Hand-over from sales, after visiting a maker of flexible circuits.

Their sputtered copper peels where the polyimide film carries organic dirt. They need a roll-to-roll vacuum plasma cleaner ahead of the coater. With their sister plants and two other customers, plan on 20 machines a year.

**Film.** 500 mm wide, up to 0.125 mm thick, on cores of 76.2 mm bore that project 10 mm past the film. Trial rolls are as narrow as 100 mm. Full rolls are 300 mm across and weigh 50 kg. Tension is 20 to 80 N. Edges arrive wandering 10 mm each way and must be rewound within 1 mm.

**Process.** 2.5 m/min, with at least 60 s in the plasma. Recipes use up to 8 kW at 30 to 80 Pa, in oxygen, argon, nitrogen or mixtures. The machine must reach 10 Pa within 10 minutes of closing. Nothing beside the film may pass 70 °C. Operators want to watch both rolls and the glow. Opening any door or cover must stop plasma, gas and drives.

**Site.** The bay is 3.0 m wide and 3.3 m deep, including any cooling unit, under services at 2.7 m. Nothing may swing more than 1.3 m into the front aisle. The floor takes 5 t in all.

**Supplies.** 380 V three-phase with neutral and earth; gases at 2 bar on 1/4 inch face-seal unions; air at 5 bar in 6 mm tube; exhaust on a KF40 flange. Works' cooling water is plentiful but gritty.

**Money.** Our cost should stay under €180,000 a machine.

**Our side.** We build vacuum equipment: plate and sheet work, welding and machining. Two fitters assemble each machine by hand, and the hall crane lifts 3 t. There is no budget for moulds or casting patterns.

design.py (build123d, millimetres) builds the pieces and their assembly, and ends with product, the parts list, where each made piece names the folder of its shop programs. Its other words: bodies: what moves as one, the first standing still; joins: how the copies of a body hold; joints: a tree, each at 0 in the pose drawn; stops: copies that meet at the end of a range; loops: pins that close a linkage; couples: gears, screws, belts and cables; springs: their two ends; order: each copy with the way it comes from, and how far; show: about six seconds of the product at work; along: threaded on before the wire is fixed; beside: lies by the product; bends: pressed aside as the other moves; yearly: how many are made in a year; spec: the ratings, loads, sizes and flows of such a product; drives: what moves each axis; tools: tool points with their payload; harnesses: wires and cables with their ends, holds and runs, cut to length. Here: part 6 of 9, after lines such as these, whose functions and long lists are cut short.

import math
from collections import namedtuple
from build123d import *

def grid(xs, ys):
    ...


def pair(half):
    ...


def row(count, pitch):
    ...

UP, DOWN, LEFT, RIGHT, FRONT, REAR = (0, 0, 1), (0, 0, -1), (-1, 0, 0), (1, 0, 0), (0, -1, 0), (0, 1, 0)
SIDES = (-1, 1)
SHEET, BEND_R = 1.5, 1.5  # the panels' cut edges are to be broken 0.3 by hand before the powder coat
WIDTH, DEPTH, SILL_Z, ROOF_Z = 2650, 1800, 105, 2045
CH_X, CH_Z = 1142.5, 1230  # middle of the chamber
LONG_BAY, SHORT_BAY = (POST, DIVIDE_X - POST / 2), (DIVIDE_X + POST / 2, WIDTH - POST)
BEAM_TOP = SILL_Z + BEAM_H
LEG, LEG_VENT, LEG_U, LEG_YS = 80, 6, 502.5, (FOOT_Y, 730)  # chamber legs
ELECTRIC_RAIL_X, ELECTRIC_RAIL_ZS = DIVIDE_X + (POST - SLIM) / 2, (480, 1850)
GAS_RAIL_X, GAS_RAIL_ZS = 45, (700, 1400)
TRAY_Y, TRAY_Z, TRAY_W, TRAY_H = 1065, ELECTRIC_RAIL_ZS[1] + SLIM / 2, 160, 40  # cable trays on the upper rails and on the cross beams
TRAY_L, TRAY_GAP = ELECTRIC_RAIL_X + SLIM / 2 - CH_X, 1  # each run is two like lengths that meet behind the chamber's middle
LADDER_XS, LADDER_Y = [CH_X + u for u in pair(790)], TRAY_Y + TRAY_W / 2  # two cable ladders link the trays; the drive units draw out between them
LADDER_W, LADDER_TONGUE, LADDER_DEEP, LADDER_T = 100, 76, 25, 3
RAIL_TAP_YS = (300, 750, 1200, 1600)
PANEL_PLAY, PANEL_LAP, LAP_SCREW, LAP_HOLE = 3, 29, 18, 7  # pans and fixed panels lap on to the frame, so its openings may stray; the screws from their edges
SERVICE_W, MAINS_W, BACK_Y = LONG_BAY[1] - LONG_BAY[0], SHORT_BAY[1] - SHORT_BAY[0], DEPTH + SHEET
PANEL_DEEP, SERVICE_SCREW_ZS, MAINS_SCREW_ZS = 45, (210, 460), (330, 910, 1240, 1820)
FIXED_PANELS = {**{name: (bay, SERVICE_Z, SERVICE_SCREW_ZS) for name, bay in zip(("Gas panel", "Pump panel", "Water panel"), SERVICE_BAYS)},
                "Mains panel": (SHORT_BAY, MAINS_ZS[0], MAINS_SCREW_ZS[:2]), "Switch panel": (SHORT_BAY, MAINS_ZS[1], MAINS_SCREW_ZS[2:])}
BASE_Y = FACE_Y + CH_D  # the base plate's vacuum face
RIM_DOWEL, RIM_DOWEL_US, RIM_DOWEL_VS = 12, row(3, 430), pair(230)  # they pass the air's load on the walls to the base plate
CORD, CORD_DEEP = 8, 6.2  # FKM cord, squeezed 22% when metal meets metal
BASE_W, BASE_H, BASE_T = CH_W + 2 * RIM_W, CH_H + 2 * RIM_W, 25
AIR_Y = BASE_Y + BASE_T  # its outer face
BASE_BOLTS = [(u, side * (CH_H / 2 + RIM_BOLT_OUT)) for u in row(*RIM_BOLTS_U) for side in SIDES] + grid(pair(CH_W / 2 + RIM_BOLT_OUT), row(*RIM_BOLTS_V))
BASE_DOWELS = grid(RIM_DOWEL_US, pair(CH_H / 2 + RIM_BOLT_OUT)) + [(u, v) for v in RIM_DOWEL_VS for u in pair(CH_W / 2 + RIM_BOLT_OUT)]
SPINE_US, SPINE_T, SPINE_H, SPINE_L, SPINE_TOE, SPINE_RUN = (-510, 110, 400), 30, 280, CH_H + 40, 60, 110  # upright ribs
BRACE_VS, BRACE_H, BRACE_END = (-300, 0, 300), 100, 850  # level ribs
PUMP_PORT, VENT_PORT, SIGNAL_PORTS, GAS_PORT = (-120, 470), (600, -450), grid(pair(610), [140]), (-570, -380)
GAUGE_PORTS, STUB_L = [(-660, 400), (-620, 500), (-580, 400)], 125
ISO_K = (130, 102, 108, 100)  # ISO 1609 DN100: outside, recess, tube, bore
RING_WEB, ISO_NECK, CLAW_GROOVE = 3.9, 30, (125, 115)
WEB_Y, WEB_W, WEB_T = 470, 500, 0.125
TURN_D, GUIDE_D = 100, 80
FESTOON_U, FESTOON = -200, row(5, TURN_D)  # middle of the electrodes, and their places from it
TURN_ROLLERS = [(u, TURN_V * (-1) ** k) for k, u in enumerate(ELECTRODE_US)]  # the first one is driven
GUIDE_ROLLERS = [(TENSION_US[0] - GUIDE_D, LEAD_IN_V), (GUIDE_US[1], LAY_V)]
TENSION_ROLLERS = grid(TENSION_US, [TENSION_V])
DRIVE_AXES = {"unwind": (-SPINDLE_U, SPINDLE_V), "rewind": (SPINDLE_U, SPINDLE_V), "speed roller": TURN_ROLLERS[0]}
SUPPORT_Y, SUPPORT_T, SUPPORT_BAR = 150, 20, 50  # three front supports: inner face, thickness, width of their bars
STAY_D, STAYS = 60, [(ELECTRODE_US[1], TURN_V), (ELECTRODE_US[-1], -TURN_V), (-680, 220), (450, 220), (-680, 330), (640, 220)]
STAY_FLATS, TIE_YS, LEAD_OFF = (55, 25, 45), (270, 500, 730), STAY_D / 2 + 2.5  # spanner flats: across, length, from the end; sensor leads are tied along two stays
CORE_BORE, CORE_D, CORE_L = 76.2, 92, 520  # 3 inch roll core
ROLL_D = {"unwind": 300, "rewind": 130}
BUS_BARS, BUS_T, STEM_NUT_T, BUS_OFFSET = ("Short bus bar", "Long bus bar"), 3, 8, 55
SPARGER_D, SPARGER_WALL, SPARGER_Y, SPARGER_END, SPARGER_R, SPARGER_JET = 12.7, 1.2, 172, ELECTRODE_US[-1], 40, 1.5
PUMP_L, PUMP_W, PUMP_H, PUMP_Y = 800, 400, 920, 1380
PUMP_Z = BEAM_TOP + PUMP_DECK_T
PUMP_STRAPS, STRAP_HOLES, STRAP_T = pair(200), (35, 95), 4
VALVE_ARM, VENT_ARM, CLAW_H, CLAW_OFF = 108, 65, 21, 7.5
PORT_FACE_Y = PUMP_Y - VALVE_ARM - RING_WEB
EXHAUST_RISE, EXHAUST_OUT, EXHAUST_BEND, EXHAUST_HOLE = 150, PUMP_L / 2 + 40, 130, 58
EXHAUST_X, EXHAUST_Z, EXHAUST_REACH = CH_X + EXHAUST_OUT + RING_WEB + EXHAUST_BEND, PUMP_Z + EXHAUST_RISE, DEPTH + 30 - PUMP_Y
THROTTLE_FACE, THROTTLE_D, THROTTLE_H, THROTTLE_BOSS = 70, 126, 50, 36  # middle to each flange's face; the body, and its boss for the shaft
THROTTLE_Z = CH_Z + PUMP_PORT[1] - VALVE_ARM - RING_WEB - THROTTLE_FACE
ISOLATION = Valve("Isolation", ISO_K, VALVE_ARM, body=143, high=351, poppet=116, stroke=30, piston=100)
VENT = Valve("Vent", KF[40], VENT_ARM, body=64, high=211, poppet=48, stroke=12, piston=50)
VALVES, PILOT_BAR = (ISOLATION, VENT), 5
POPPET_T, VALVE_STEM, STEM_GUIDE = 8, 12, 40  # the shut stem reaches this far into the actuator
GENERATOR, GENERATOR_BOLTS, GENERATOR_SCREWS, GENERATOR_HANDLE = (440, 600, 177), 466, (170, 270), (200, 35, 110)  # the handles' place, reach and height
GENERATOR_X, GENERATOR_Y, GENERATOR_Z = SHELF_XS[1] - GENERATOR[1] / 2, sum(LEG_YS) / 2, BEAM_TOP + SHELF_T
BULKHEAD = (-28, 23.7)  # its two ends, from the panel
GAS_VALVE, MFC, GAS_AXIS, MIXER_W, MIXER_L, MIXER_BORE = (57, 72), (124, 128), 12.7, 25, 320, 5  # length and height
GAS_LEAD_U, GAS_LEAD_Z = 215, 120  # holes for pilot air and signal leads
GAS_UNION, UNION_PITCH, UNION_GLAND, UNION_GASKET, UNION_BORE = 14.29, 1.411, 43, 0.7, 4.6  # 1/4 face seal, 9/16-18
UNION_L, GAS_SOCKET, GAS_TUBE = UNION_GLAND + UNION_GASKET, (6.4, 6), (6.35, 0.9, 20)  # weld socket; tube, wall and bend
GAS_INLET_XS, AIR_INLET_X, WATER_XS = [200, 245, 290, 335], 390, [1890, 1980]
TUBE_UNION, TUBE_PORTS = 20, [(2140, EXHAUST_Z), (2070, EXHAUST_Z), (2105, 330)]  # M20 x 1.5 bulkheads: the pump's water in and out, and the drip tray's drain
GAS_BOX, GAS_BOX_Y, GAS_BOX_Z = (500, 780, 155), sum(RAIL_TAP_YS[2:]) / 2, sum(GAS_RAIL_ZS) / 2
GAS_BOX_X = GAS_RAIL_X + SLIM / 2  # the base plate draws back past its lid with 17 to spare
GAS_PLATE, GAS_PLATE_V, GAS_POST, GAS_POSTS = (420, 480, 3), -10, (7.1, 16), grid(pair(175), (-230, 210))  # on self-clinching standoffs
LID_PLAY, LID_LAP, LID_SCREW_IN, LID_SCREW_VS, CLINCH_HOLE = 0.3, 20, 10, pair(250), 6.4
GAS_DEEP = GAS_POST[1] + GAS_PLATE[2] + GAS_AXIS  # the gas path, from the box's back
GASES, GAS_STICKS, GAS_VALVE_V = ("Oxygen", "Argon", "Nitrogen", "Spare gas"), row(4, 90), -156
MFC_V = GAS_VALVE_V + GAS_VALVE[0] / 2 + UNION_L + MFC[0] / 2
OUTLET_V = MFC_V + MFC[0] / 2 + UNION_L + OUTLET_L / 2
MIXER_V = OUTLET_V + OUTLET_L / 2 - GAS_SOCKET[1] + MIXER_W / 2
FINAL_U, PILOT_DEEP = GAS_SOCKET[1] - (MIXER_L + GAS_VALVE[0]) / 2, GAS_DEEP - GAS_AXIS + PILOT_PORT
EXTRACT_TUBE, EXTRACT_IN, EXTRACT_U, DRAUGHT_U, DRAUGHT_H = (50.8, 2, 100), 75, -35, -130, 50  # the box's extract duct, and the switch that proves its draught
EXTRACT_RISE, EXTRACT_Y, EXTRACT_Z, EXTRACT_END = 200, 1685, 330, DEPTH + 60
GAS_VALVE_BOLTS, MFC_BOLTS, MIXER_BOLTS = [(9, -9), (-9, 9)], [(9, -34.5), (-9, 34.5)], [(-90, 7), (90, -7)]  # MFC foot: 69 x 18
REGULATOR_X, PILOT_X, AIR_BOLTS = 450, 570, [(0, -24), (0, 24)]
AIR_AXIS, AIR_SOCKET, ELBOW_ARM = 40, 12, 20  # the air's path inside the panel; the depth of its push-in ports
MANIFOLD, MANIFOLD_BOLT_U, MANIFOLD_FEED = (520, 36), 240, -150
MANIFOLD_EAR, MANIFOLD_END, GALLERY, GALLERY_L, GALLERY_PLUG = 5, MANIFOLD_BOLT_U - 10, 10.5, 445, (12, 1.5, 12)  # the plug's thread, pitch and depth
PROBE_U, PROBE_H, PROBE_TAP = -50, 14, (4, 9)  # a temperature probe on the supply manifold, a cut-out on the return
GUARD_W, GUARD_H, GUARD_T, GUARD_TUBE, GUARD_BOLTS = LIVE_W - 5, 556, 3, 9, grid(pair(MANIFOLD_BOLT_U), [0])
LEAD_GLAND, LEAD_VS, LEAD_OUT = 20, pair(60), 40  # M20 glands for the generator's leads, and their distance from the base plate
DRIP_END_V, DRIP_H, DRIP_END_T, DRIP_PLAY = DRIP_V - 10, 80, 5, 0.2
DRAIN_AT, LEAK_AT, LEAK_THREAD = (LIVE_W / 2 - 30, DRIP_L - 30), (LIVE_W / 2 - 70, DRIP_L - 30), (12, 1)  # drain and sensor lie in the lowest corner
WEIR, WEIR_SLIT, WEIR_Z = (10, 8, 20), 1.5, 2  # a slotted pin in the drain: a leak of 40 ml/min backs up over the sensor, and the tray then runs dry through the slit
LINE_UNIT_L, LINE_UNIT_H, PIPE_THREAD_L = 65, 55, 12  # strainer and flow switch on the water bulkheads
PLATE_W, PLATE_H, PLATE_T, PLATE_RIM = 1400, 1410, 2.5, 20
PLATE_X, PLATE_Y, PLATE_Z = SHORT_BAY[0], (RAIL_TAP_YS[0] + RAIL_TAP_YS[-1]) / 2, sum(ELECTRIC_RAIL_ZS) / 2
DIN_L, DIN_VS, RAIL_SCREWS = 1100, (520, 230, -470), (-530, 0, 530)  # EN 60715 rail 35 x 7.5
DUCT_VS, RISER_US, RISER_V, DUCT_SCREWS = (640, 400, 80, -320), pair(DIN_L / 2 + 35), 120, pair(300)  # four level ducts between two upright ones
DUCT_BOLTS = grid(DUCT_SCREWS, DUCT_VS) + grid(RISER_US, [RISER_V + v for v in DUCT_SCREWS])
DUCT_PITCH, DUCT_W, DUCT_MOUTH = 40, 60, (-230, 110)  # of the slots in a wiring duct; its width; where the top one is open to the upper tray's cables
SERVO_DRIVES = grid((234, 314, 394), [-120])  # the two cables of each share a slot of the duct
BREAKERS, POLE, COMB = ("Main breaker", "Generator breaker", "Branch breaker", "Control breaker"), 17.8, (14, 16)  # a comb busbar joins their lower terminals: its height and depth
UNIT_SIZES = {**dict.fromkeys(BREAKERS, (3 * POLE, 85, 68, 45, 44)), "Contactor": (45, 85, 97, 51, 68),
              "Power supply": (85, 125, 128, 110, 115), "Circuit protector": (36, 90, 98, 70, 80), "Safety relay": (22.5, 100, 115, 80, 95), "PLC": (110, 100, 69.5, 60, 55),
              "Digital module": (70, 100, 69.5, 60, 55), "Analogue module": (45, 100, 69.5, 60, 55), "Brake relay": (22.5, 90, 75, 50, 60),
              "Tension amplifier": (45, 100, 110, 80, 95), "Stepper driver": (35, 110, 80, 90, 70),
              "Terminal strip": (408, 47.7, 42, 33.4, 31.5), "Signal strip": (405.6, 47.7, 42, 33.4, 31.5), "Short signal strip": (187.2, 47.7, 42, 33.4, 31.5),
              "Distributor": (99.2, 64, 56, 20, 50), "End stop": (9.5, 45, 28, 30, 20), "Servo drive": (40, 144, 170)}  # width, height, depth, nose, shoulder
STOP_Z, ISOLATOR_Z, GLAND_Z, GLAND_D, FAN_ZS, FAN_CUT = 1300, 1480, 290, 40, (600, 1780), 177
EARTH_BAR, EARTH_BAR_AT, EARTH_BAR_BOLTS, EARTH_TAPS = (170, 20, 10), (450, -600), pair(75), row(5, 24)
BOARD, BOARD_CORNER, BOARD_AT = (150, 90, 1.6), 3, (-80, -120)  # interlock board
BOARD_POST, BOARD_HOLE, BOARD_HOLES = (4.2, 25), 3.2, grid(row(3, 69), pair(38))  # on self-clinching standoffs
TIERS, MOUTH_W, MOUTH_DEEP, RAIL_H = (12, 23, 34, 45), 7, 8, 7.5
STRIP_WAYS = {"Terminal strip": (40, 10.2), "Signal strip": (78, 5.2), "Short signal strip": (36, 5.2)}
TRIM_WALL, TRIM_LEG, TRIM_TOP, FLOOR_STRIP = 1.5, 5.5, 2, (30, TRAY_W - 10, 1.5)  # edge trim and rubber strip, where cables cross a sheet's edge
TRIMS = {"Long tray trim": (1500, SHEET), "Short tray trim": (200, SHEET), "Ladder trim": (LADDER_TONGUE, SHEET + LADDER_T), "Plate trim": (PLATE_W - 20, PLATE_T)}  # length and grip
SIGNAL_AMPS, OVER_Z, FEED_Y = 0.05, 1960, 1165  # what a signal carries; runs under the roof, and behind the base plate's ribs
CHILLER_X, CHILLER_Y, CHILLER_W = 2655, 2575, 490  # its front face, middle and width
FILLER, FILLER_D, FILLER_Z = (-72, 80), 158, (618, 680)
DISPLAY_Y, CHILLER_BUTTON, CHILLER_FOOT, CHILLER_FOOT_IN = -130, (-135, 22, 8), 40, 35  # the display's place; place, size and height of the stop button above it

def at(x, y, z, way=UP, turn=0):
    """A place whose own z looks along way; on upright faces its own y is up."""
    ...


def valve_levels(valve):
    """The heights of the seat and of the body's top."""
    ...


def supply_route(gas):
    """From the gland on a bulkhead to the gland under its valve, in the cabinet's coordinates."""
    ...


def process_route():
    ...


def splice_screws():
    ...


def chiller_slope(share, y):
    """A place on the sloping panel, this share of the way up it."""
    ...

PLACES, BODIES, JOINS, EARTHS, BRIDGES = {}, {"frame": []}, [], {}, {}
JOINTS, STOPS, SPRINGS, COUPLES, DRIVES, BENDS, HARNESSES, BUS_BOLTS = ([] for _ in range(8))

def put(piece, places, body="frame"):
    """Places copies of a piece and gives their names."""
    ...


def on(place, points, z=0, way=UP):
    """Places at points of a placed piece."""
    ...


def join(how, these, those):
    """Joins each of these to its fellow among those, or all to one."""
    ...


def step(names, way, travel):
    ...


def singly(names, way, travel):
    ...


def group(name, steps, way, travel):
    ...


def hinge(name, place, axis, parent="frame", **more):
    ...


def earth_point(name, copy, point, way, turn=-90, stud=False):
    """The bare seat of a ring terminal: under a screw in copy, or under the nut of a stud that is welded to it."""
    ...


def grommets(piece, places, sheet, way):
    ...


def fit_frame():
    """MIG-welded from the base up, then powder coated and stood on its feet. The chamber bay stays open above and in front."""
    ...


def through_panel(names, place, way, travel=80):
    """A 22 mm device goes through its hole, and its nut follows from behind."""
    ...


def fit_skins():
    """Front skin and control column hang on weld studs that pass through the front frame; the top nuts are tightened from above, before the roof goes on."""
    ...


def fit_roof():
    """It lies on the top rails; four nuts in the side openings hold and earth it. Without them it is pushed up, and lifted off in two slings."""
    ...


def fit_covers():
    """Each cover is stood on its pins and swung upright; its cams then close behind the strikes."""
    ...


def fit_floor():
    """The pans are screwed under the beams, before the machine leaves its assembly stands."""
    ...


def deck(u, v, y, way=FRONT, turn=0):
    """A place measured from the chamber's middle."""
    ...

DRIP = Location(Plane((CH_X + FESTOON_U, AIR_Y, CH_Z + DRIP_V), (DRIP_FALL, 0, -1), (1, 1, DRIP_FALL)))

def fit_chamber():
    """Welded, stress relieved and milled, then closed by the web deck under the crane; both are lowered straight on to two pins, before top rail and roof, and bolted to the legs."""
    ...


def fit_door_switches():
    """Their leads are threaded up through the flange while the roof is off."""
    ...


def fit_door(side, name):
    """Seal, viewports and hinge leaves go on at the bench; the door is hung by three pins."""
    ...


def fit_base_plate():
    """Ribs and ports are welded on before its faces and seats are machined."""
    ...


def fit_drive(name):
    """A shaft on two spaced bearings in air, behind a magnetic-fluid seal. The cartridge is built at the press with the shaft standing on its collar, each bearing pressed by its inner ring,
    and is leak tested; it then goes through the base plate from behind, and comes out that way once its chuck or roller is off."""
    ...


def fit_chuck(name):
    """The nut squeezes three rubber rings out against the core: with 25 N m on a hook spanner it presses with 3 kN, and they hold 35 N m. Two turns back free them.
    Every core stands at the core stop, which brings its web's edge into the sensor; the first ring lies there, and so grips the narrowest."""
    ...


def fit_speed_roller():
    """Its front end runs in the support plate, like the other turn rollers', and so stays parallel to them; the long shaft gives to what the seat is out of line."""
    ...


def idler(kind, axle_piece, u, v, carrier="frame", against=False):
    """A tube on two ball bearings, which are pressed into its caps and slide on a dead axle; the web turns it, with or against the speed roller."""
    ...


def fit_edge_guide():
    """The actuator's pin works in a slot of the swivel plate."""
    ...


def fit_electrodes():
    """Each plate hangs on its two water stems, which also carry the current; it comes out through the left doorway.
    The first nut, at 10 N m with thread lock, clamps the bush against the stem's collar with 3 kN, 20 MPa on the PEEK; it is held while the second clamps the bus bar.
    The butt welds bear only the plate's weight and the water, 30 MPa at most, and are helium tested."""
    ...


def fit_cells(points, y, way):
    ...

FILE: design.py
def fit_web_deck():
    """Everything in the vacuum is built on the base plate, which then closes the chamber from behind; the dowels are driven last."""
    build = fit_base_plate() + [s for name in DRIVE_AXES for s in fit_drive(name)] + fit_chuck("unwind") + fit_chuck("rewind") + fit_speed_roller()
    build += fit_electrodes() + fit_edge_guide() + fit_cells(TENSION_ROLLERS, BASE_Y, FRONT)
    stays = put("Stay", [deck(u, v, BASE_Y) for u, v in STAYS])
    ties = put("Cable tie", [deck(u, v, y, turn=180 * (u > 0)) for y in TIE_YS for u, v in STAYS[2:4]])
    join("tie", ties, stays[2:4])
    build.append(step(stays, FRONT, 40))
    build += [s for u, v in TURN_ROLLERS[1:] for s in idler("Turn", "Idler axle", u, v, against=v < 0)]
    build += [s for u, v in GUIDE_ROLLERS for s in idler("Guide", "Idler axle", u, v)]
    build += [s for u, v in TENSION_ROLLERS for s in idler("Guide", "Tension axle", u, v, against=True)]
    inlet = deck(*GAS_PORT, BASE_Y, REAR)
    fitting, tube, end = put("Gas feedthrough", inlet), put("Sparger", deck(*GAS_PORT, BASE_Y, UP)), put("Sparger block", deck(SPARGER_END, GAS_PORT[1], SPARGER_Y, UP))
    join("weld", end, tube)
    join("crimp", fitting, tube)  # the fitting's nut swages a ferrule on to the tube, and is undone to take the sparger out
    front, seal = deck(0, 0, SUPPORT_Y), put("Base seal", deck(0, 0, BASE_Y + CORD_DEEP / 2))
    join("snap", seal, ["Base plate-1"])  # into its dovetails
    screws = put("Vented screw M8x25", on(front, TURN_ROLLERS[1:] + GUIDE_ROLLERS, SUPPORT_T)) + put("Vented screw M6x30", on(front, [(SPARGER_END, GAS_PORT[1])], SUPPORT_T))
    build += [*group("gas feedthrough", [{"put": fitting}, step(put("O ring 36x3", inlet * Pos(0, 0, -1.15)), REAR, 70)], FRONT, 70),
              step(put("Feedthrough nut", inlet * Pos(0, 0, BASE_T)), REAR, 50), *group("sparger", [{"put": tube}, step(end, RIGHT, 30)], FRONT, 40),
              step(put("Support plate", front), FRONT, 60)]
    for name, cell in zip(ROLL_D, TENSION_ROLLERS):
        build += group(f"{name} bracket", [{"put": put(f"{name.capitalize()} bracket", front)}, *fit_cells([cell], SUPPORT_Y, REAR)], FRONT, 60)
    build += [step(put("Flange nut M12", on(front, STAYS, SUPPORT_T)), FRONT, 30), step(screws, FRONT, 50), {"put": ties, "in_place": "tied"}, step(seal, FRONT, 20)]
    dowels = put("Dowel 12x50", on(deck(0, 0, AIR_Y), BASE_DOWELS))
    join("press", dowels, ["Long rim bar-1", "Long rim bar-2"] * len(RIM_DOWEL_US) + ["Short rim bar-1", "Short rim bar-2"] * len(RIM_DOWEL_VS))
    return [*group("web deck", build, REAR, 800), step(put("Screw M12x50", [deck(u, v, AIR_Y, REAR) for u, v in BASE_BOLTS]), REAR, 60), step(dowels, REAR, 60)]


def fit_film():
    """The work: a full roll, a nearly empty one, and the web threaded between them."""
    steps = []
    for k, name in enumerate(ROLL_D):
        core = put("Roll core", deck(*DRIVE_AXES[name], WEB_Y + CORE_L / 2), name)
        film = put(f"{name.capitalize()} roll", deck(*DRIVE_AXES[name], WEB_Y + WEB_W / 2), name)
        join("linked", film, core)
        join("clamp", [f"Grip ring-{3 * k + n}" for n in (1, 2, 3)], core)
        steps += group(f"{name} roll", [{"put": core}, step(film, FRONT, 600)], FRONT, 800)
    return steps + [{"put": put("Web", deck(0, 0, WEB_Y)), "in_place": "threaded"}]


def kf_joint(size, face, way, ends, arrive=None, flip=False):
    """Centring ring, the second of the two ends and a hinged clamp on an upright KF face that looks along way; flip puts the wing nut on the other side."""
    middle = at(*(face * Pos(0, 0, RING_WEB / 2)).position, way) * Rot(0, 180 * flip, 0)
    ring = put(f"KF{size} ring", middle) + put(f"KF{size} seal", middle)
    lower, upper = put(f"KF{size} clamp half", middle * Rot(180, 0, 0)), put(f"KF{size} clamp bolt half", middle)
    for half in (lower, upper):
        join("clamp", half * 2, ends)
    return [step(ring, way, 20), *(arrive or [step(ends[1:], way, 30)]), step(lower, DOWN, 40), step(upper, UP, 40)]


def claws(middle, way):
    """Four double claw clamps round an ISO-K joint whose axis lies along way."""
    places = [middle * Rot(0, 0, 45 + 90 * k) * Pos(ISO_K[0] / 2, 0, 0) for k in range(4)]
    steps = []
    for place in places:
        out = list(((place * Pos(60, 0, 0)).position - place.position))
        for piece, turn, side in (("Tapped claw", 0, 1), ("Claw", 180, -1)):
            steps.append({"put": put(piece, place * Rot(turn, 0, 0)), "path": [[3 * side * c for c in way], out]})
    return steps + singly(put("Screw M8x40", [place * at(CLAW_OFF, 0, -CLAW_H, DOWN) for place in places]), [-c for c in way], 42)


def iso_ring(middle):
    return put("ISO100 ring", middle) + put("ISO100 seal", middle)


def fit_valve(valve, place):
    """It comes complete and leak tested, and takes only the fitting for its pilot tube."""
    name, moving = valve.name, f"{valve.name.lower()} valve"
    up = [round(c) for c in place.z_axis.direction]
    body, actuator, poppet = put(f"{name} valve body", place), put(f"{name} valve actuator", place), put(f"{name} poppet", place, moving)
    hinge(moving, place * Pos(0, 0, valve_levels(valve)[1]), up, type="slide", range=[0, valve.stroke])
    STOPS.extend([{"joint": moving, "at": 0, "between": poppet + body}, {"joint": moving, "at": valve.stroke, "between": poppet + actuator}])
    force = round(PILOT_BAR / 10 * math.pi / 4 * (valve.piston ** 2 - VALVE_STEM ** 2), -1)  # the air's force, which only opens and works against the spring
    DRIVES.append({"joint": moving, "by": actuator + poppet, "rated": force, "peak": force, "speed": 30, "brake": False})
    return [{"put": body + actuator + poppet}, step(put("Air fitting", place * Pos(0, 0, valve.high)), up, 20)]


def fit_throttle(place):
    name = "throttle"
    body, drive, vane = put("Throttle body", place), put("Throttle drive", place), put("Throttle vane", place, name)
    hinge(name, place, RIGHT, range=[0, 90])
    DRIVES.append({"joint": name, "by": drive + vane, "rated": 1.2, "peak": 2, "speed": 90, "brake": False})
    return [{"put": body + drive + vane}]

def fit_vacuum_line():
    """From the pump up through bellows, throttle and isolation valve to the port behind the top rollers."""
    floor, x = at(CH_X, PUMP_Y, PUMP_Z), CH_X + PUMP_PORT[0]
    pump = put("Dry pump", floor)
    straps = [floor * at(u, PUMP_W / 2, 0, DOWN, 90) for u in PUMP_STRAPS]
    heights = [PUMP_Z + PUMP_H + RING_WEB / 2] + [THROTTLE_Z + z for z in pair(THROTTLE_FACE + RING_WEB / 2)]
    seams = [at(x, PUMP_Y, z) for z in heights] + [deck(*PUMP_PORT, PORT_FACE_Y + RING_WEB / 2, REAR)]
    hose, throttle = put("Pump bellows", seams[0] * Pos(0, 0, RING_WEB / 2)), fit_throttle(at(x, PUMP_Y, THROTTLE_Z))
    valve = fit_valve(ISOLATION, seams[2] * at(0, 0, RING_WEB / 2, turn=-90))
    line = [*throttle, step(iso_ring(seams[1]), DOWN, 20), step(hose, DOWN, 30), *claws(seams[1] * Rot(180, 0, 0), DOWN),
            step(iso_ring(seams[2]), UP, 20), *group("isolation valve", valve, UP, 30), *claws(seams[2], UP)]
    build = [{"put": pump}, step(iso_ring(seams[0]), UP, 20), *group("pump line", line, UP, 30), *claws(seams[0] * Rot(180, 0, 0), DOWN)]
    steps = [step(iso_ring(seams[3]), REAR, 20), {"group": "pump", "steps": build}, {"put": ["@pump"], "path": [[0, 30, 0], [100, 0, 0], [0, 800, 0]]}, *claws(seams[3], REAR),
             step(put("Pump strap", straps), REAR, 60), step(put("Screw M8x12", [strap * at(-STRAP_HOLES[0], 0, -STRAP_T, DOWN) for strap in straps]), UP, 30),
             step(put("Screw M8x16", [strap * at(-STRAP_T, 0, -STRAP_HOLES[1], LEFT) for strap in straps]), REAR, 30)]
    exhaust = put("Exhaust hose", floor * Pos(EXHAUST_OUT + RING_WEB, 0, EXHAUST_RISE))
    steps += kf_joint(40, floor * at(EXHAUST_OUT, 0, EXHAUST_RISE, RIGHT), RIGHT, pump[:1] + exhaust, [{"put": exhaust, "path": [[15, 0, 0], [0, 600, 0]]}])
    for size, stub, piece in ((16, 1, "Pirani gauge"), (16, 2, "Capacitance gauge"), (16, 3, "Vacuum switch"), (40, 2, "Signal feedthrough"), (40, 3, "Signal feedthrough")):
        face = at(*spot(f"KF{size} stub-{stub}"), REAR)
        steps += kf_joint(size, face, REAR, [f"KF{size} stub-{stub}"] + put(piece, face * Pos(0, 0, RING_WEB)))
    face = deck(*VENT_PORT, AIR_Y + STUB_L, REAR, 180)
    steps += kf_joint(40, face, REAR, ["KF40 stub-1", "Vent valve body-1"], group("vent valve", fit_valve(VENT, face * Pos(0, 0, RING_WEB)), REAR, 30))
    mouth = at(*spot("Vent valve body-1", VENT_ARM, 0, VENT_ARM), RIGHT)
    return steps + kf_joint(40, mouth, RIGHT, ["Vent valve body-1"] + put("Vent filter", mouth * Pos(0, 0, RING_WEB)), flip=True)


def fit_generator():
    """It slides in over the left sill from a lift trolley; its plugs, handles and screws all lie within 260 of that opening."""
    place = at(GENERATOR_X, GENERATOR_Y, GENERATOR_Z, turn=90)
    return [step(put("Generator", place), LEFT, 800), step(put("Screw M6x10", on(place, grid(row(2, GENERATOR_BOLTS), GENERATOR_SCREWS), 3)), UP, 20)]


def fit_water():
    """The generator's leads are bolted to the bus bars before the guard goes on. Supply manifold below it, return above; the drip tray keeps a leak off the generator and the cables."""
    bars = [deck(FESTOON_U, v, AIR_Y + BRACE_H, REAR) for v in BRACE_VS[::2]]
    bolts = [p for seat in bars for p in on(seat, grid(pair(MANIFOLD_BOLT_U), [0]), MANIFOLD_EAR)]
    guard = deck(FESTOON_U, 0, AIR_Y + BRACE_H + GUARD_T)
    weir, square = put("Drain weir", DRIP * Pos(*DRAIN_AT, WEIR_Z)), DRIP.z_axis.direction
    join("press", weir, ["Feed fitting-3"])
    eyes = [PLACES[bar][0] * Pos(TURN_D / 2, BUS_OFFSET) for bar in BUS_BARS]
    BUS_BOLTS.extend(put("Hexagon screw M8x16", [eye * Rot(180, 0, 0) for eye in eyes]))
    return [step(put("Lead gland", [deck(SPINE_US[1] + SPINE_T / 2, v, AIR_Y + LEAD_OUT, RIGHT) for v in LEAD_VS]), RIGHT, 20),
            *[{"put": [bolt], "path": [[0, -18, 0], [0, 0, -45 * side], [0, 400, 0]]} for bolt, side in zip(BUS_BOLTS, SIDES)],
            step(put("Nut M8", [eye * Pos(0, 0, BUS_T) for eye in eyes]), REAR, 20),
            step(put("Water manifold", bars) + put("Bus guard", guard), REAR, 200),
            step(put("Screw M6x16", bolts + on(guard, GUARD_BOLTS, 0, DOWN)), REAR, 40),
            *[step(put(piece, on(seat, grid(FESTOON, [0]), MANIFOLD[1])), REAR, 30) for piece, seat in zip(("Water fitting", "Branch flow switch"), bars)],
            step(put("Feed fitting", [seat * Pos(MANIFOLD_FEED, 0, MANIFOLD[1]) for seat in bars]), REAR, 30),
            step([put(piece, seat * Pos(PROBE_U, 0, MANIFOLD[1]))[0] for piece, seat in zip(("Temperature probe", "Thermal cut-out"), bars)], REAR, 20),
            step(put("Manifold plug", [seat * at(-MANIFOLD_END, 0, MANIFOLD[1] / 2, RIGHT) for seat in bars]), RIGHT, 20),
            step(put("Feed fitting", DRIP * at(*DRAIN_AT, 0, DOWN)) + put("Leak sensor", DRIP * at(*LEAK_AT, 0, DOWN)), -square, 30),
            {"put": weir, "path": [list(square * DRIP_H), [0, 900, 0]]}]


def face_seal(mouths, host, way):
    """Glands with their nuts are welded to host from way, and take their gaskets; each mouth lies on the male end that will meet them."""
    seats = [mouth * Pos(0, 0, UNION_GASKET) for mouth in mouths]
    glands, nuts = put("Seal gland", seats), put("Seal nut", seats)
    join("weld", glands, host)
    return glands, [*[step(list(both), way, 30) for both in zip(glands, nuts)], step(put("Seal gasket", mouths), way, 20)]


def gas_line(piece, corners, way):
    """A bent tube with a face seal at each end."""
    tube = put(piece, Pos())
    build = [{"put": tube}]
    for end, before in (corners[:2], corners[:-3:-1]):
        out = tuple(round(c) for c in (end - before).normalized())
        build += face_seal([at(*(end + Vector(out) * UNION_L), tuple(-c for c in out))], tube, out)[1]
    return group(piece.lower(), build, way, 200)


def fit_gas_sticks(floor):
    """Built downward from the mixer, then screwed to their plate from behind."""
    def ends(v, length, side):
        return on(floor, grid(GAS_STICKS, [v + side * length / 2]), GAS_AXIS, (0, side, 0))

    last = floor * at(FINAL_U, MIXER_V, 0, turn=-90)
    mixer, final, outlets = put("Gas mixer", floor * Pos(0, MIXER_V)), put("Final valve", last), put("Outlet valve", on(floor, grid(GAS_STICKS, [OUTLET_V])))
    valves, meters = (on(floor, grid(GAS_STICKS, [v])) for v in (GAS_VALVE_V, MFC_V))
    join("weld", final + outlets, mixer)
    shut_offs, under = [], -GAS_PLATE[2]
    for gas, valve, mouth in zip(GASES, put("Gas valve", valves), ends(MFC_V, MFC[0], -1)):
        shut_offs += group(f"{gas.lower()} valve", [{"put": [valve]}, *face_seal([mouth], [valve], UP)[1]], DOWN, 30)
    return [{"put": mixer}, step(final, FRONT, 20), *singly(outlets, DOWN, 20), *face_seal(ends(MFC_V, MFC[0], 1), outlets, DOWN)[1], step(put("Flow controller", meters), DOWN, 30),
            *shut_offs, step(put("Gas plate", floor), LEFT, 20),
            step(put("Button screw M5x8", on(floor * Pos(0, MIXER_V), MIXER_BOLTS, under, DOWN) + [p for valve in valves + [last] for p in on(valve, GAS_VALVE_BOLTS, under, DOWN)])
                 + put("Button screw M4x8", [p for meter in meters for p in on(meter, MFC_BOLTS, under, DOWN)]), LEFT, 15)]


def lid_seats(side):
    return [at(GAS_BOX_X + GAS_BOX[2] - LID_SCREW_IN, GAS_BOX_Y + side * GAS_BOX[0] / 2, GAS_BOX_Z + v, (0, side, 0)) for v in LID_SCREW_VS]


def fit_gas():
    """Four lines, each with a flow controller between two shut-off valves on one pilot, rise to one mixer in a box that is under extraction.
    A final valve shuts the mixer off from the chamber before each vent."""
    (wide, high, _), back = GAS_BOX, at(GAS_BOX_X, GAS_BOX_Y, GAS_BOX_Z, RIGHT)
    floor, box = back * Pos(0, 0, GAS_DEEP - GAS_AXIS), put("Gas box", at(GAS_BOX_X, GAS_BOX_Y, GAS_BOX_Z, LEFT))
    posts, duct, roof = put("Gas post", on(back, GAS_POSTS)), put("Extract duct", Pos()), back * at(DRAUGHT_U, high / 2, EXTRACT_IN, REAR)
    join("press", posts, box)
    join("weld", duct, box)
    build = [{"put": box}, step(posts, LEFT, 20), step(duct, UP, 20)]
    for side in SIDES:
        build.append(step(put("Clinch nut M5", [seat * at(0, 0, -SHEET, DOWN) for seat in lid_seats(side)]), (0, -side, 0), 10))
        join("press", build[-1]["put"], box)
    build += [grommets("Loom grommet", [back * at(u, -high / 2, z, FRONT) for u, z in grid(GAS_STICKS, [GAS_DEEP]) + [(GAS_LEAD_U, PILOT_DEEP)]], box, DOWN),
              grommets("Loom grommet", back * at(-GAS_LEAD_U, high / 2, GAS_LEAD_Z, REAR), box, UP), grommets("Loom grommet", back * at(-wide / 2, MIXER_V, GAS_DEEP, LEFT), box, FRONT),
              step(put("Draught switch", roof), UP, 20), step(put("Thin nut M10", roof * at(0, 0, -SHEET, DOWN)), DOWN, 20),
              *group("gas sticks", fit_gas_sticks(floor), RIGHT, 200), step(put("Button screw M5x8", on(floor, GAS_POSTS)), RIGHT, 15)]
    for gas in GASES:
        build += gas_line(f"{gas} line", supply_route(gas), DOWN)
    build += gas_line("Process line", process_route(), FRONT)
    return [*group("gas box", build, REAR, 1000), step(put("Screw M6x10", [at(GAS_BOX_X + SHEET, y, z, RIGHT) for y, z in grid(RAIL_TAP_YS[2:], GAS_RAIL_ZS)]), RIGHT, 30)]


PANEL = at(PLATE_X + PLATE_T, PLATE_Y, PLATE_Z, RIGHT)
BREAKER_U, PLC_U = 400, 160  # the breakers stand side by side for their comb, and the PLC and its modules for their backplane
RAIL_UNITS = [[*zip(BREAKERS + BREAKERS[-1:], [BREAKER_U - u for u in row(5, 3 * POLE)]), *[("Contactor", 195 - u) for u in row(3, 45)], ("Signal strip", -320)],
              [("Power supply", 505), ("Circuit protector", 435), ("Safety relay", 400), ("Safety relay", 360), ("Distributor", 280), ("PLC", PLC_U), ("Digital module", PLC_U - 90),
               *[("Analogue module", PLC_U - 215 - u) for u in row(4, 45)], ("Brake relay", -200), ("Stepper driver", -280), ("Tension amplifier", -440)],
              [("Terminal strip", 280), ("Short signal strip", -171)]]
LEVEL_DUCTS, RISERS = ["Entry duct-1"] + [f"Wiring duct-{k}" for k in (1, 2, 3)], ["Riser duct-1", "Riser duct-2"]


def fit_trays():
    """Two trays and two ladders frame the base plate; they are screwed, so that it can be drawn out."""
    trays = []
    for name, z in (("upper tray", TRAY_Z), ("lower tray", BEAM_TOP)):
        first, second = (put("Cable tray", at(CH_X, TRAY_Y, z, DOWN, turn)) for turn in (0, 180))
        build = [{"put": first}, step(second, LEFT, 20)]
        for side in SIDES:
            plate = at(CH_X, TRAY_Y + side * TRAY_W / 2, z + TRAY_H / 2, (0, side, 0))
            build += [step(put("Tray splice", plate), (0, side, 0), 20), step(put("Earthing screw M5x8", on(plate, splice_screws(), -SHEET, DOWN)), (0, -side, 0), 15)]
        strips = put("Floor strip", [at(CH_X + u, TRAY_Y, z + SHEET) for u in [0] + [TRAY_L - FLOOR_STRIP[0] / 2] * (z == BEAM_TOP)])
        join("glue", strips, first)  # by their own adhesive, over the joint and the end where cables leave
        trays += group(name, [*build, step(strips, UP, 50)], RIGHT, 2700)
    floors = [at(x, TRAY_Y, TRAY_Z + SHEET) for x in (GAS_RAIL_X, ELECTRIC_RAIL_X)] + [at(CH_X + u, TRAY_Y, BEAM_TOP + SHEET) for u in pair(LEG_U)]
    return [*trays, *singly(put("Earthing screw M5x8", floors), UP, 15)]


def tray_trim(piece, x, y, z):
    names = put(piece, at(x, y, z + TRAY_H))
    join("glue", names, [f"Cable tray-{(1 if z == TRAY_Z else 3) + (x < CH_X)}"])  # by the hot-melt adhesive in its channel
    return step(names, UP, 15)


def fit_ladders():
    (front, rear), short = (TRAY_Y + y for y in row(2, TRAY_W - SHEET)), TRIMS["Short tray trim"][0]
    trims = [tray_trim("Long tray trim", CH_X, rear, z) for z in (TRAY_Z, BEAM_TOP)] + [tray_trim("Short tray trim", CH_X + u, front, BEAM_TOP) for u in pair(TRAY_L - short / 2)]
    trims.append(tray_trim("Short tray trim", LADDER_XS[0] - (LADDER_TONGUE + short) / 2 - 1, rear, TRAY_Z))
    ladders = put("Cable ladder", [at(x, LADDER_Y + LADDER_T, (BEAM_TOP + TRAY_Z + TRAY_H) / 2, REAR) for x in LADDER_XS])
    flanges = [at(x, LADDER_Y - SHEET, z + TRAY_H / 2, FRONT) for x, z in grid(LADDER_XS, (TRAY_Z, BEAM_TOP))]
    lifts = [{"put": [ladder], "path": [[0, 40, 0], [-50 * side, 0, 0], [0, 700, 0]]} for ladder, side in zip(ladders, SIDES)]
    return [*trims, *lifts, *singly(put("Earthing screw M5x8", flanges), FRONT, 15), *[tray_trim("Ladder trim", x, rear + LADDER_T / 2, TRAY_Z) for x in LADDER_XS]]


def fit_electrics():
    """The mounting plate is wired at the bench and goes in from the right, with its ducts open."""
    levels, uprights = on(PANEL, grid([0], DUCT_VS)), [PANEL * at(u, RISER_V, 0, turn=90) for u in RISER_US]
    rails, ducts = put("DIN rail", on(PANEL, grid([0], DIN_VS))), put("Entry duct", levels[0]) + put("Wiring duct", levels[1:]) + put("Riser duct", uprights)
    plate, board = put("Mounting plate", at(PLATE_X, PLATE_Y, PLATE_Z, LEFT)), PANEL * Pos(*BOARD_AT, BOARD_POST[1] - PLATE_T)
    posts = put("Board post", on(board, BOARD_HOLES, -BOARD_POST[1]))
    trims = put("Plate trim", on(PANEL, grid([0], row(2, PLATE_H - PLATE_T)), PLATE_RIM - PLATE_T))
    join("press", posts, plate)
    join("glue", trims, plate)  # by the hot-melt adhesive in their channels
    build = [{"put": plate}, step(trims, RIGHT, 15), step(posts, LEFT, 30), step(put("Interlock board", board), RIGHT, 40), step(put("Button screw M3x8", on(board, BOARD_HOLES, BOARD[2])), RIGHT, 40),
             step(rails + ducts + put("Servo drive", on(PANEL, SERVO_DRIVES)), RIGHT, 40),
             step(put("Button screw M4x8", on(PANEL, grid(RAIL_SCREWS, DIN_VS), 1) + on(PANEL, DUCT_BOLTS, 2)
                      + on(PANEL, [(u, v + y) for u, v in SERVO_DRIVES for y in pair(78)], 3)), RIGHT, 20)]
    for rail, v, units in zip(rails, DIN_VS, RAIL_UNITS):
        stops = [("End stop", u + side * (UNIT_SIZES[piece][0] + UNIT_SIZES["End stop"][0]) / 2) for piece, u in units if piece in (*STRIP_WAYS, "Distributor") for side in SIDES]
        names = [put(piece, PANEL * Pos(u, v, RAIL_H))[0] for piece, u in units + stops]
        join("snap", names, [rail])
        build += singly(names, RIGHT, 30)
    comb, bar = put("Comb busbar", PANEL * Pos(BREAKER_U, DIN_VS[0] - UNIT_SIZES[BREAKERS[0]][1] / 2, RAIL_H + TIERS[0])), PANEL * Pos(*EARTH_BAR_AT)
    join("press", comb, ["Main breaker-1"])  # its pins plug into the breakers' spring terminals
    build += [{"put": comb, "path": [[0, 0, -12], [120, 0, 0]]}, step(put("Earth bar", bar), RIGHT, 30), step(put("Screw M6x25", on(bar, grid(EARTH_BAR_BOLTS, [0]), EARTH_BAR[2])), RIGHT, 30),
              step(put("Flange nut M6", on(bar, grid(EARTH_BAR_BOLTS, [0]), -PLATE_T, DOWN)), LEFT, 20)]
    for name, u, turn in zip(("strip", "deck", "frame", "column", "supply"), EARTH_TAPS, (90, -90, -90, 90, 90)):
        earth_point(f"bar, {name}", "Earth bar-1", (bar * Pos(u, 0, EARTH_BAR[2])).position, RIGHT, turn)
    return [*group("mounting plate", build, RIGHT, 500), step(put("Screw M6x10", [at(PLATE_X + PLATE_T, y, z, RIGHT) for y, z in grid(RAIL_TAP_YS, ELECTRIC_RAIL_ZS)]), RIGHT, 30)]


def fit_lids():
    """When all is wired, the earth screws are tightened, and the ducts and the gas box are shut."""
    lids = put("Duct lid", [place for piece in ("Entry duct", "Wiring duct", "Riser duct") for place in PLACES[piece]])
    join("snap", lids, LEVEL_DUCTS + RISERS)
    screws = [{"put": put("Button screw M5x8", [seat * Pos(0, 0, LID_PLAY + SHEET) for seat in lid_seats(side)]), "path": [[0, 15 * side, 0], [60, 0, 0], [0, 900, 0]]} for side in SIDES]
    earths = [{"put": earth.close["put"], "path": [[0, 120, 0], [500, 0, 0]]} if name == "column" else earth.close for name, earth in EARTHS.items() if not name.startswith("lug")]
    return [*earths, step(lids, RIGHT, 30),
            step(put("Gas box lid", at(GAS_BOX_X + GAS_BOX[2] + BEND_R + SHEET, GAS_BOX_Y, GAS_BOX_Z, RIGHT)), RIGHT, 40), *screws]


def fit_rear_panels():
    """The fixed panels take every supply; they are screwed to the posts from behind."""
    def outside(x, z):
        return at(x, BACK_Y, z, REAR)

    def inside(x, z):
        return at(x, DEPTH, z, FRONT)

    mains_x = sum(SHORT_BAY) / 2
    panels = [put(name, outside(sum(xs) / 2, sum(zs) / 2))[0] for name, (xs, zs, _) in FIXED_PANELS.items()]
    inboard = [[0, -PANEL_DEEP, 0], [0, 0, 400], [0, 300, 0]]
    unions = [[step(put(piece, [outside(*port) for port in ports]), REAR, 40), {"put": put(nut, [inside(*port) for port in ports]), "path": inboard}] for piece, nut, ports in
              (("Gas bulkhead", "Bulkhead nut", grid(GAS_INLET_XS, [EXHAUST_Z])), ("Air bulkhead", "Bulkhead nut", [(AIR_INLET_X, EXHAUST_Z)]),
               ("Water bulkhead", "Water bulkhead nut", grid(WATER_XS, [EXHAUST_Z])), ("Tube bulkhead", "Tube bulkhead nut", TUBE_PORTS))]
    air = [inside(x, EXHAUST_Z) for x in (REGULATOR_X, PILOT_X)]
    elbow = put("Air elbow", inside(AIR_INLET_X, EXHAUST_Z) * Pos(0, 0, AIR_AXIS))
    join("press", elbow, ["Air bulkhead-1"])  # the union's collet grips its stem
    build = [{"put": panels[:1]}, grommets("Extract grommet", outside(GAS_BOX_X + EXTRACT_IN, EXTRACT_Z), panels[:1], REAR), *unions[0], *unions[1], step(elbow, FRONT, 20),
             step(put("Air regulator", air[0]) + put("Pilot valves", air[1]), FRONT, 60),
             step(put("Button screw M5x8", [p for place in air for p in on(place, AIR_BOLTS, -SHEET, DOWN)]), REAR, 20)]
    screws = [outside(x, z) for (left, right), _, zs in FIXED_PANELS.values() for x, z in grid((left - LAP_SCREW, right + LAP_SCREW), zs)]
    steps = [*group("gas panel", build, REAR, 100), *singly(panels[1:], REAR, 100), *unions[2], *unions[3], step(put("Earthing screw M5x8", screws), REAR, 20)]
    sockets = [at(x, BACK_Y + BULKHEAD[0] + PIPE_THREAD_L, EXHAUST_Z, FRONT, turn) for x, turn in zip(WATER_XS, (180, 0))]
    steps += [{"put": put("Strainer", sockets[0]) + put("Flow switch", sockets[1]), "path": inboard}, {"put": put("Feed fitting", [s * Pos(0, 0, LINE_UNIT_L) for s in sockets]), "path": inboard}]
    filters = put("Filter fan", outside(mains_x, FAN_ZS[0])) + put("Outlet filter", outside(mains_x, FAN_ZS[1]))
    join("snap", filters, panels[3:])
    stop, switch = outside(mains_x, STOP_Z), outside(mains_x, ISOLATOR_Z)
    return steps + [step(filters + put("Mains gland", outside(mains_x, GLAND_Z)) + put("Isolator handle", switch), REAR, 130),
                    step(put("Gland nut", inside(mains_x, GLAND_Z)), FRONT, 30), {"put": put("Isolator", switch), "path": [[0, -150, 0], [400, 0, 0]]},
                    *through_panel(put("Emergency stop", stop) + put("Emergency head", stop), stop, REAR)]


def fit_chiller():
    front = at(CHILLER_X, CHILLER_Y, 0)
    names = [put(f"Chiller {part}", front)[0] for part in ("cabinet", "plinth", "fascia", "level glass")]
    return names + put("Chiller display", front * chiller_slope(0.65, DISPLAY_Y)), put("Chiller cap", front * Pos(*FILLER, FILLER_Z[0]))


def spot(copy, x=0, y=0, z=0):
    """A point of a placed copy."""
    piece, number = copy.rsplit("-", 1)
    return (PLACES[piece][int(number) - 1] * Pos(x, y, z)).position


ORDER = fit_frame() + fit_chamber() + fit_generator() + fit_trays() + fit_water() + fit_gas() + fit_vacuum_line() + fit_ladders() + fit_electrics() + fit_rear_panels()
ORDER += fit_film() + fit_skins() + fit_door_switches() + fit_lids() + fit_roof() + fit_door(-1, "left") + fit_door(1, "right") + fit_covers() + fit_floor()
CHILLER_COPIES, FILLER_CAP = fit_chiller()
ORDER.append(step(CHILLER_COPIES + FILLER_CAP, REAR, 200))


# ---------------------------------------------------------------- Wiring: ends, holds and runs

Lane = namedtuple("Lane", "off deep lead")  # in a duct: from its middle, over the plate, and how far before a turn a branch leaves the bundle
MAINS_STRIP, UPPER_STRIP, LOWER_STRIP, DISTRIBUTOR = "Terminal strip-1", "Signal strip-1", "Short signal strip-1", "Distributor-1"
STRIP_NETS, STRIP_FREE = ({strip: [] for strip in (MAINS_STRIP, UPPER_STRIP, LOWER_STRIP)} for _ in range(2))  # each terminal's net, and those whose inner side is free
BUNDLE = 1.2  # cables that run together are wrapped; their width over the root of the sum of their squares
SHORT_RUN = 60  # a straight stretch up to this long keeps its shape without a duct
BENCH, FIELD = "Earth bar-1", "Screw M3x20-1"  # the plate is wired before it goes in; the machine once its door switches are on, before roof and covers


def panel(u, v, deep):
    """A point over the mounting plate."""
    return (PANEL * Pos(u, v, deep)).position


def nearest_slot(point):
    return DUCT_PITCH * round((point.Y - PLATE_Y) / DUCT_PITCH)


def duct_of(*corners):
    """Names the duct in which most of a dressed run lies, if there is one."""
    way = Wire.make_polygon(corners, close=False)
    points = [way @ (0.5 + t) for t in row(40, 1 / 40)]
    for duct in LEVEL_DUCTS + RISERS:
        middle = spot(duct)
        along, across = spot(duct, x=1) - middle, spot(duct, y=1) - middle
        if sum(abs(along.dot(p - middle)) < DIN_L / 2 and abs(across.dot(p - middle)) < DUCT_W / 2 for p in points) > len(points) / 2 + 1:
            return {"in": duct}
    return {}

def cores(text):
    """From words of the form pin:net or pin:net:amps."""
    return [(pin, net, float(amps[0]) if amps else SIGNAL_AMPS) for pin, net, *amps in (word.split(":") for word in text.split())]


def plain(value):
    if isinstance(value, dict):
        return {key: plain(item) for key, item in value.items()}
    return [round(c, 3) for c in value] if isinstance(value, (Vector, tuple)) else value


def take_terminal(strip, net):
    """The number of a strip's next terminal; the mains strip fills from the front, the others from the rear."""
    STRIP_NETS[strip].append(net)
    count = len(STRIP_NETS[strip])
    return count if strip == MAINS_STRIP else STRIP_WAYS[strip.rsplit("-", 1)[0]][0] + 1 - count
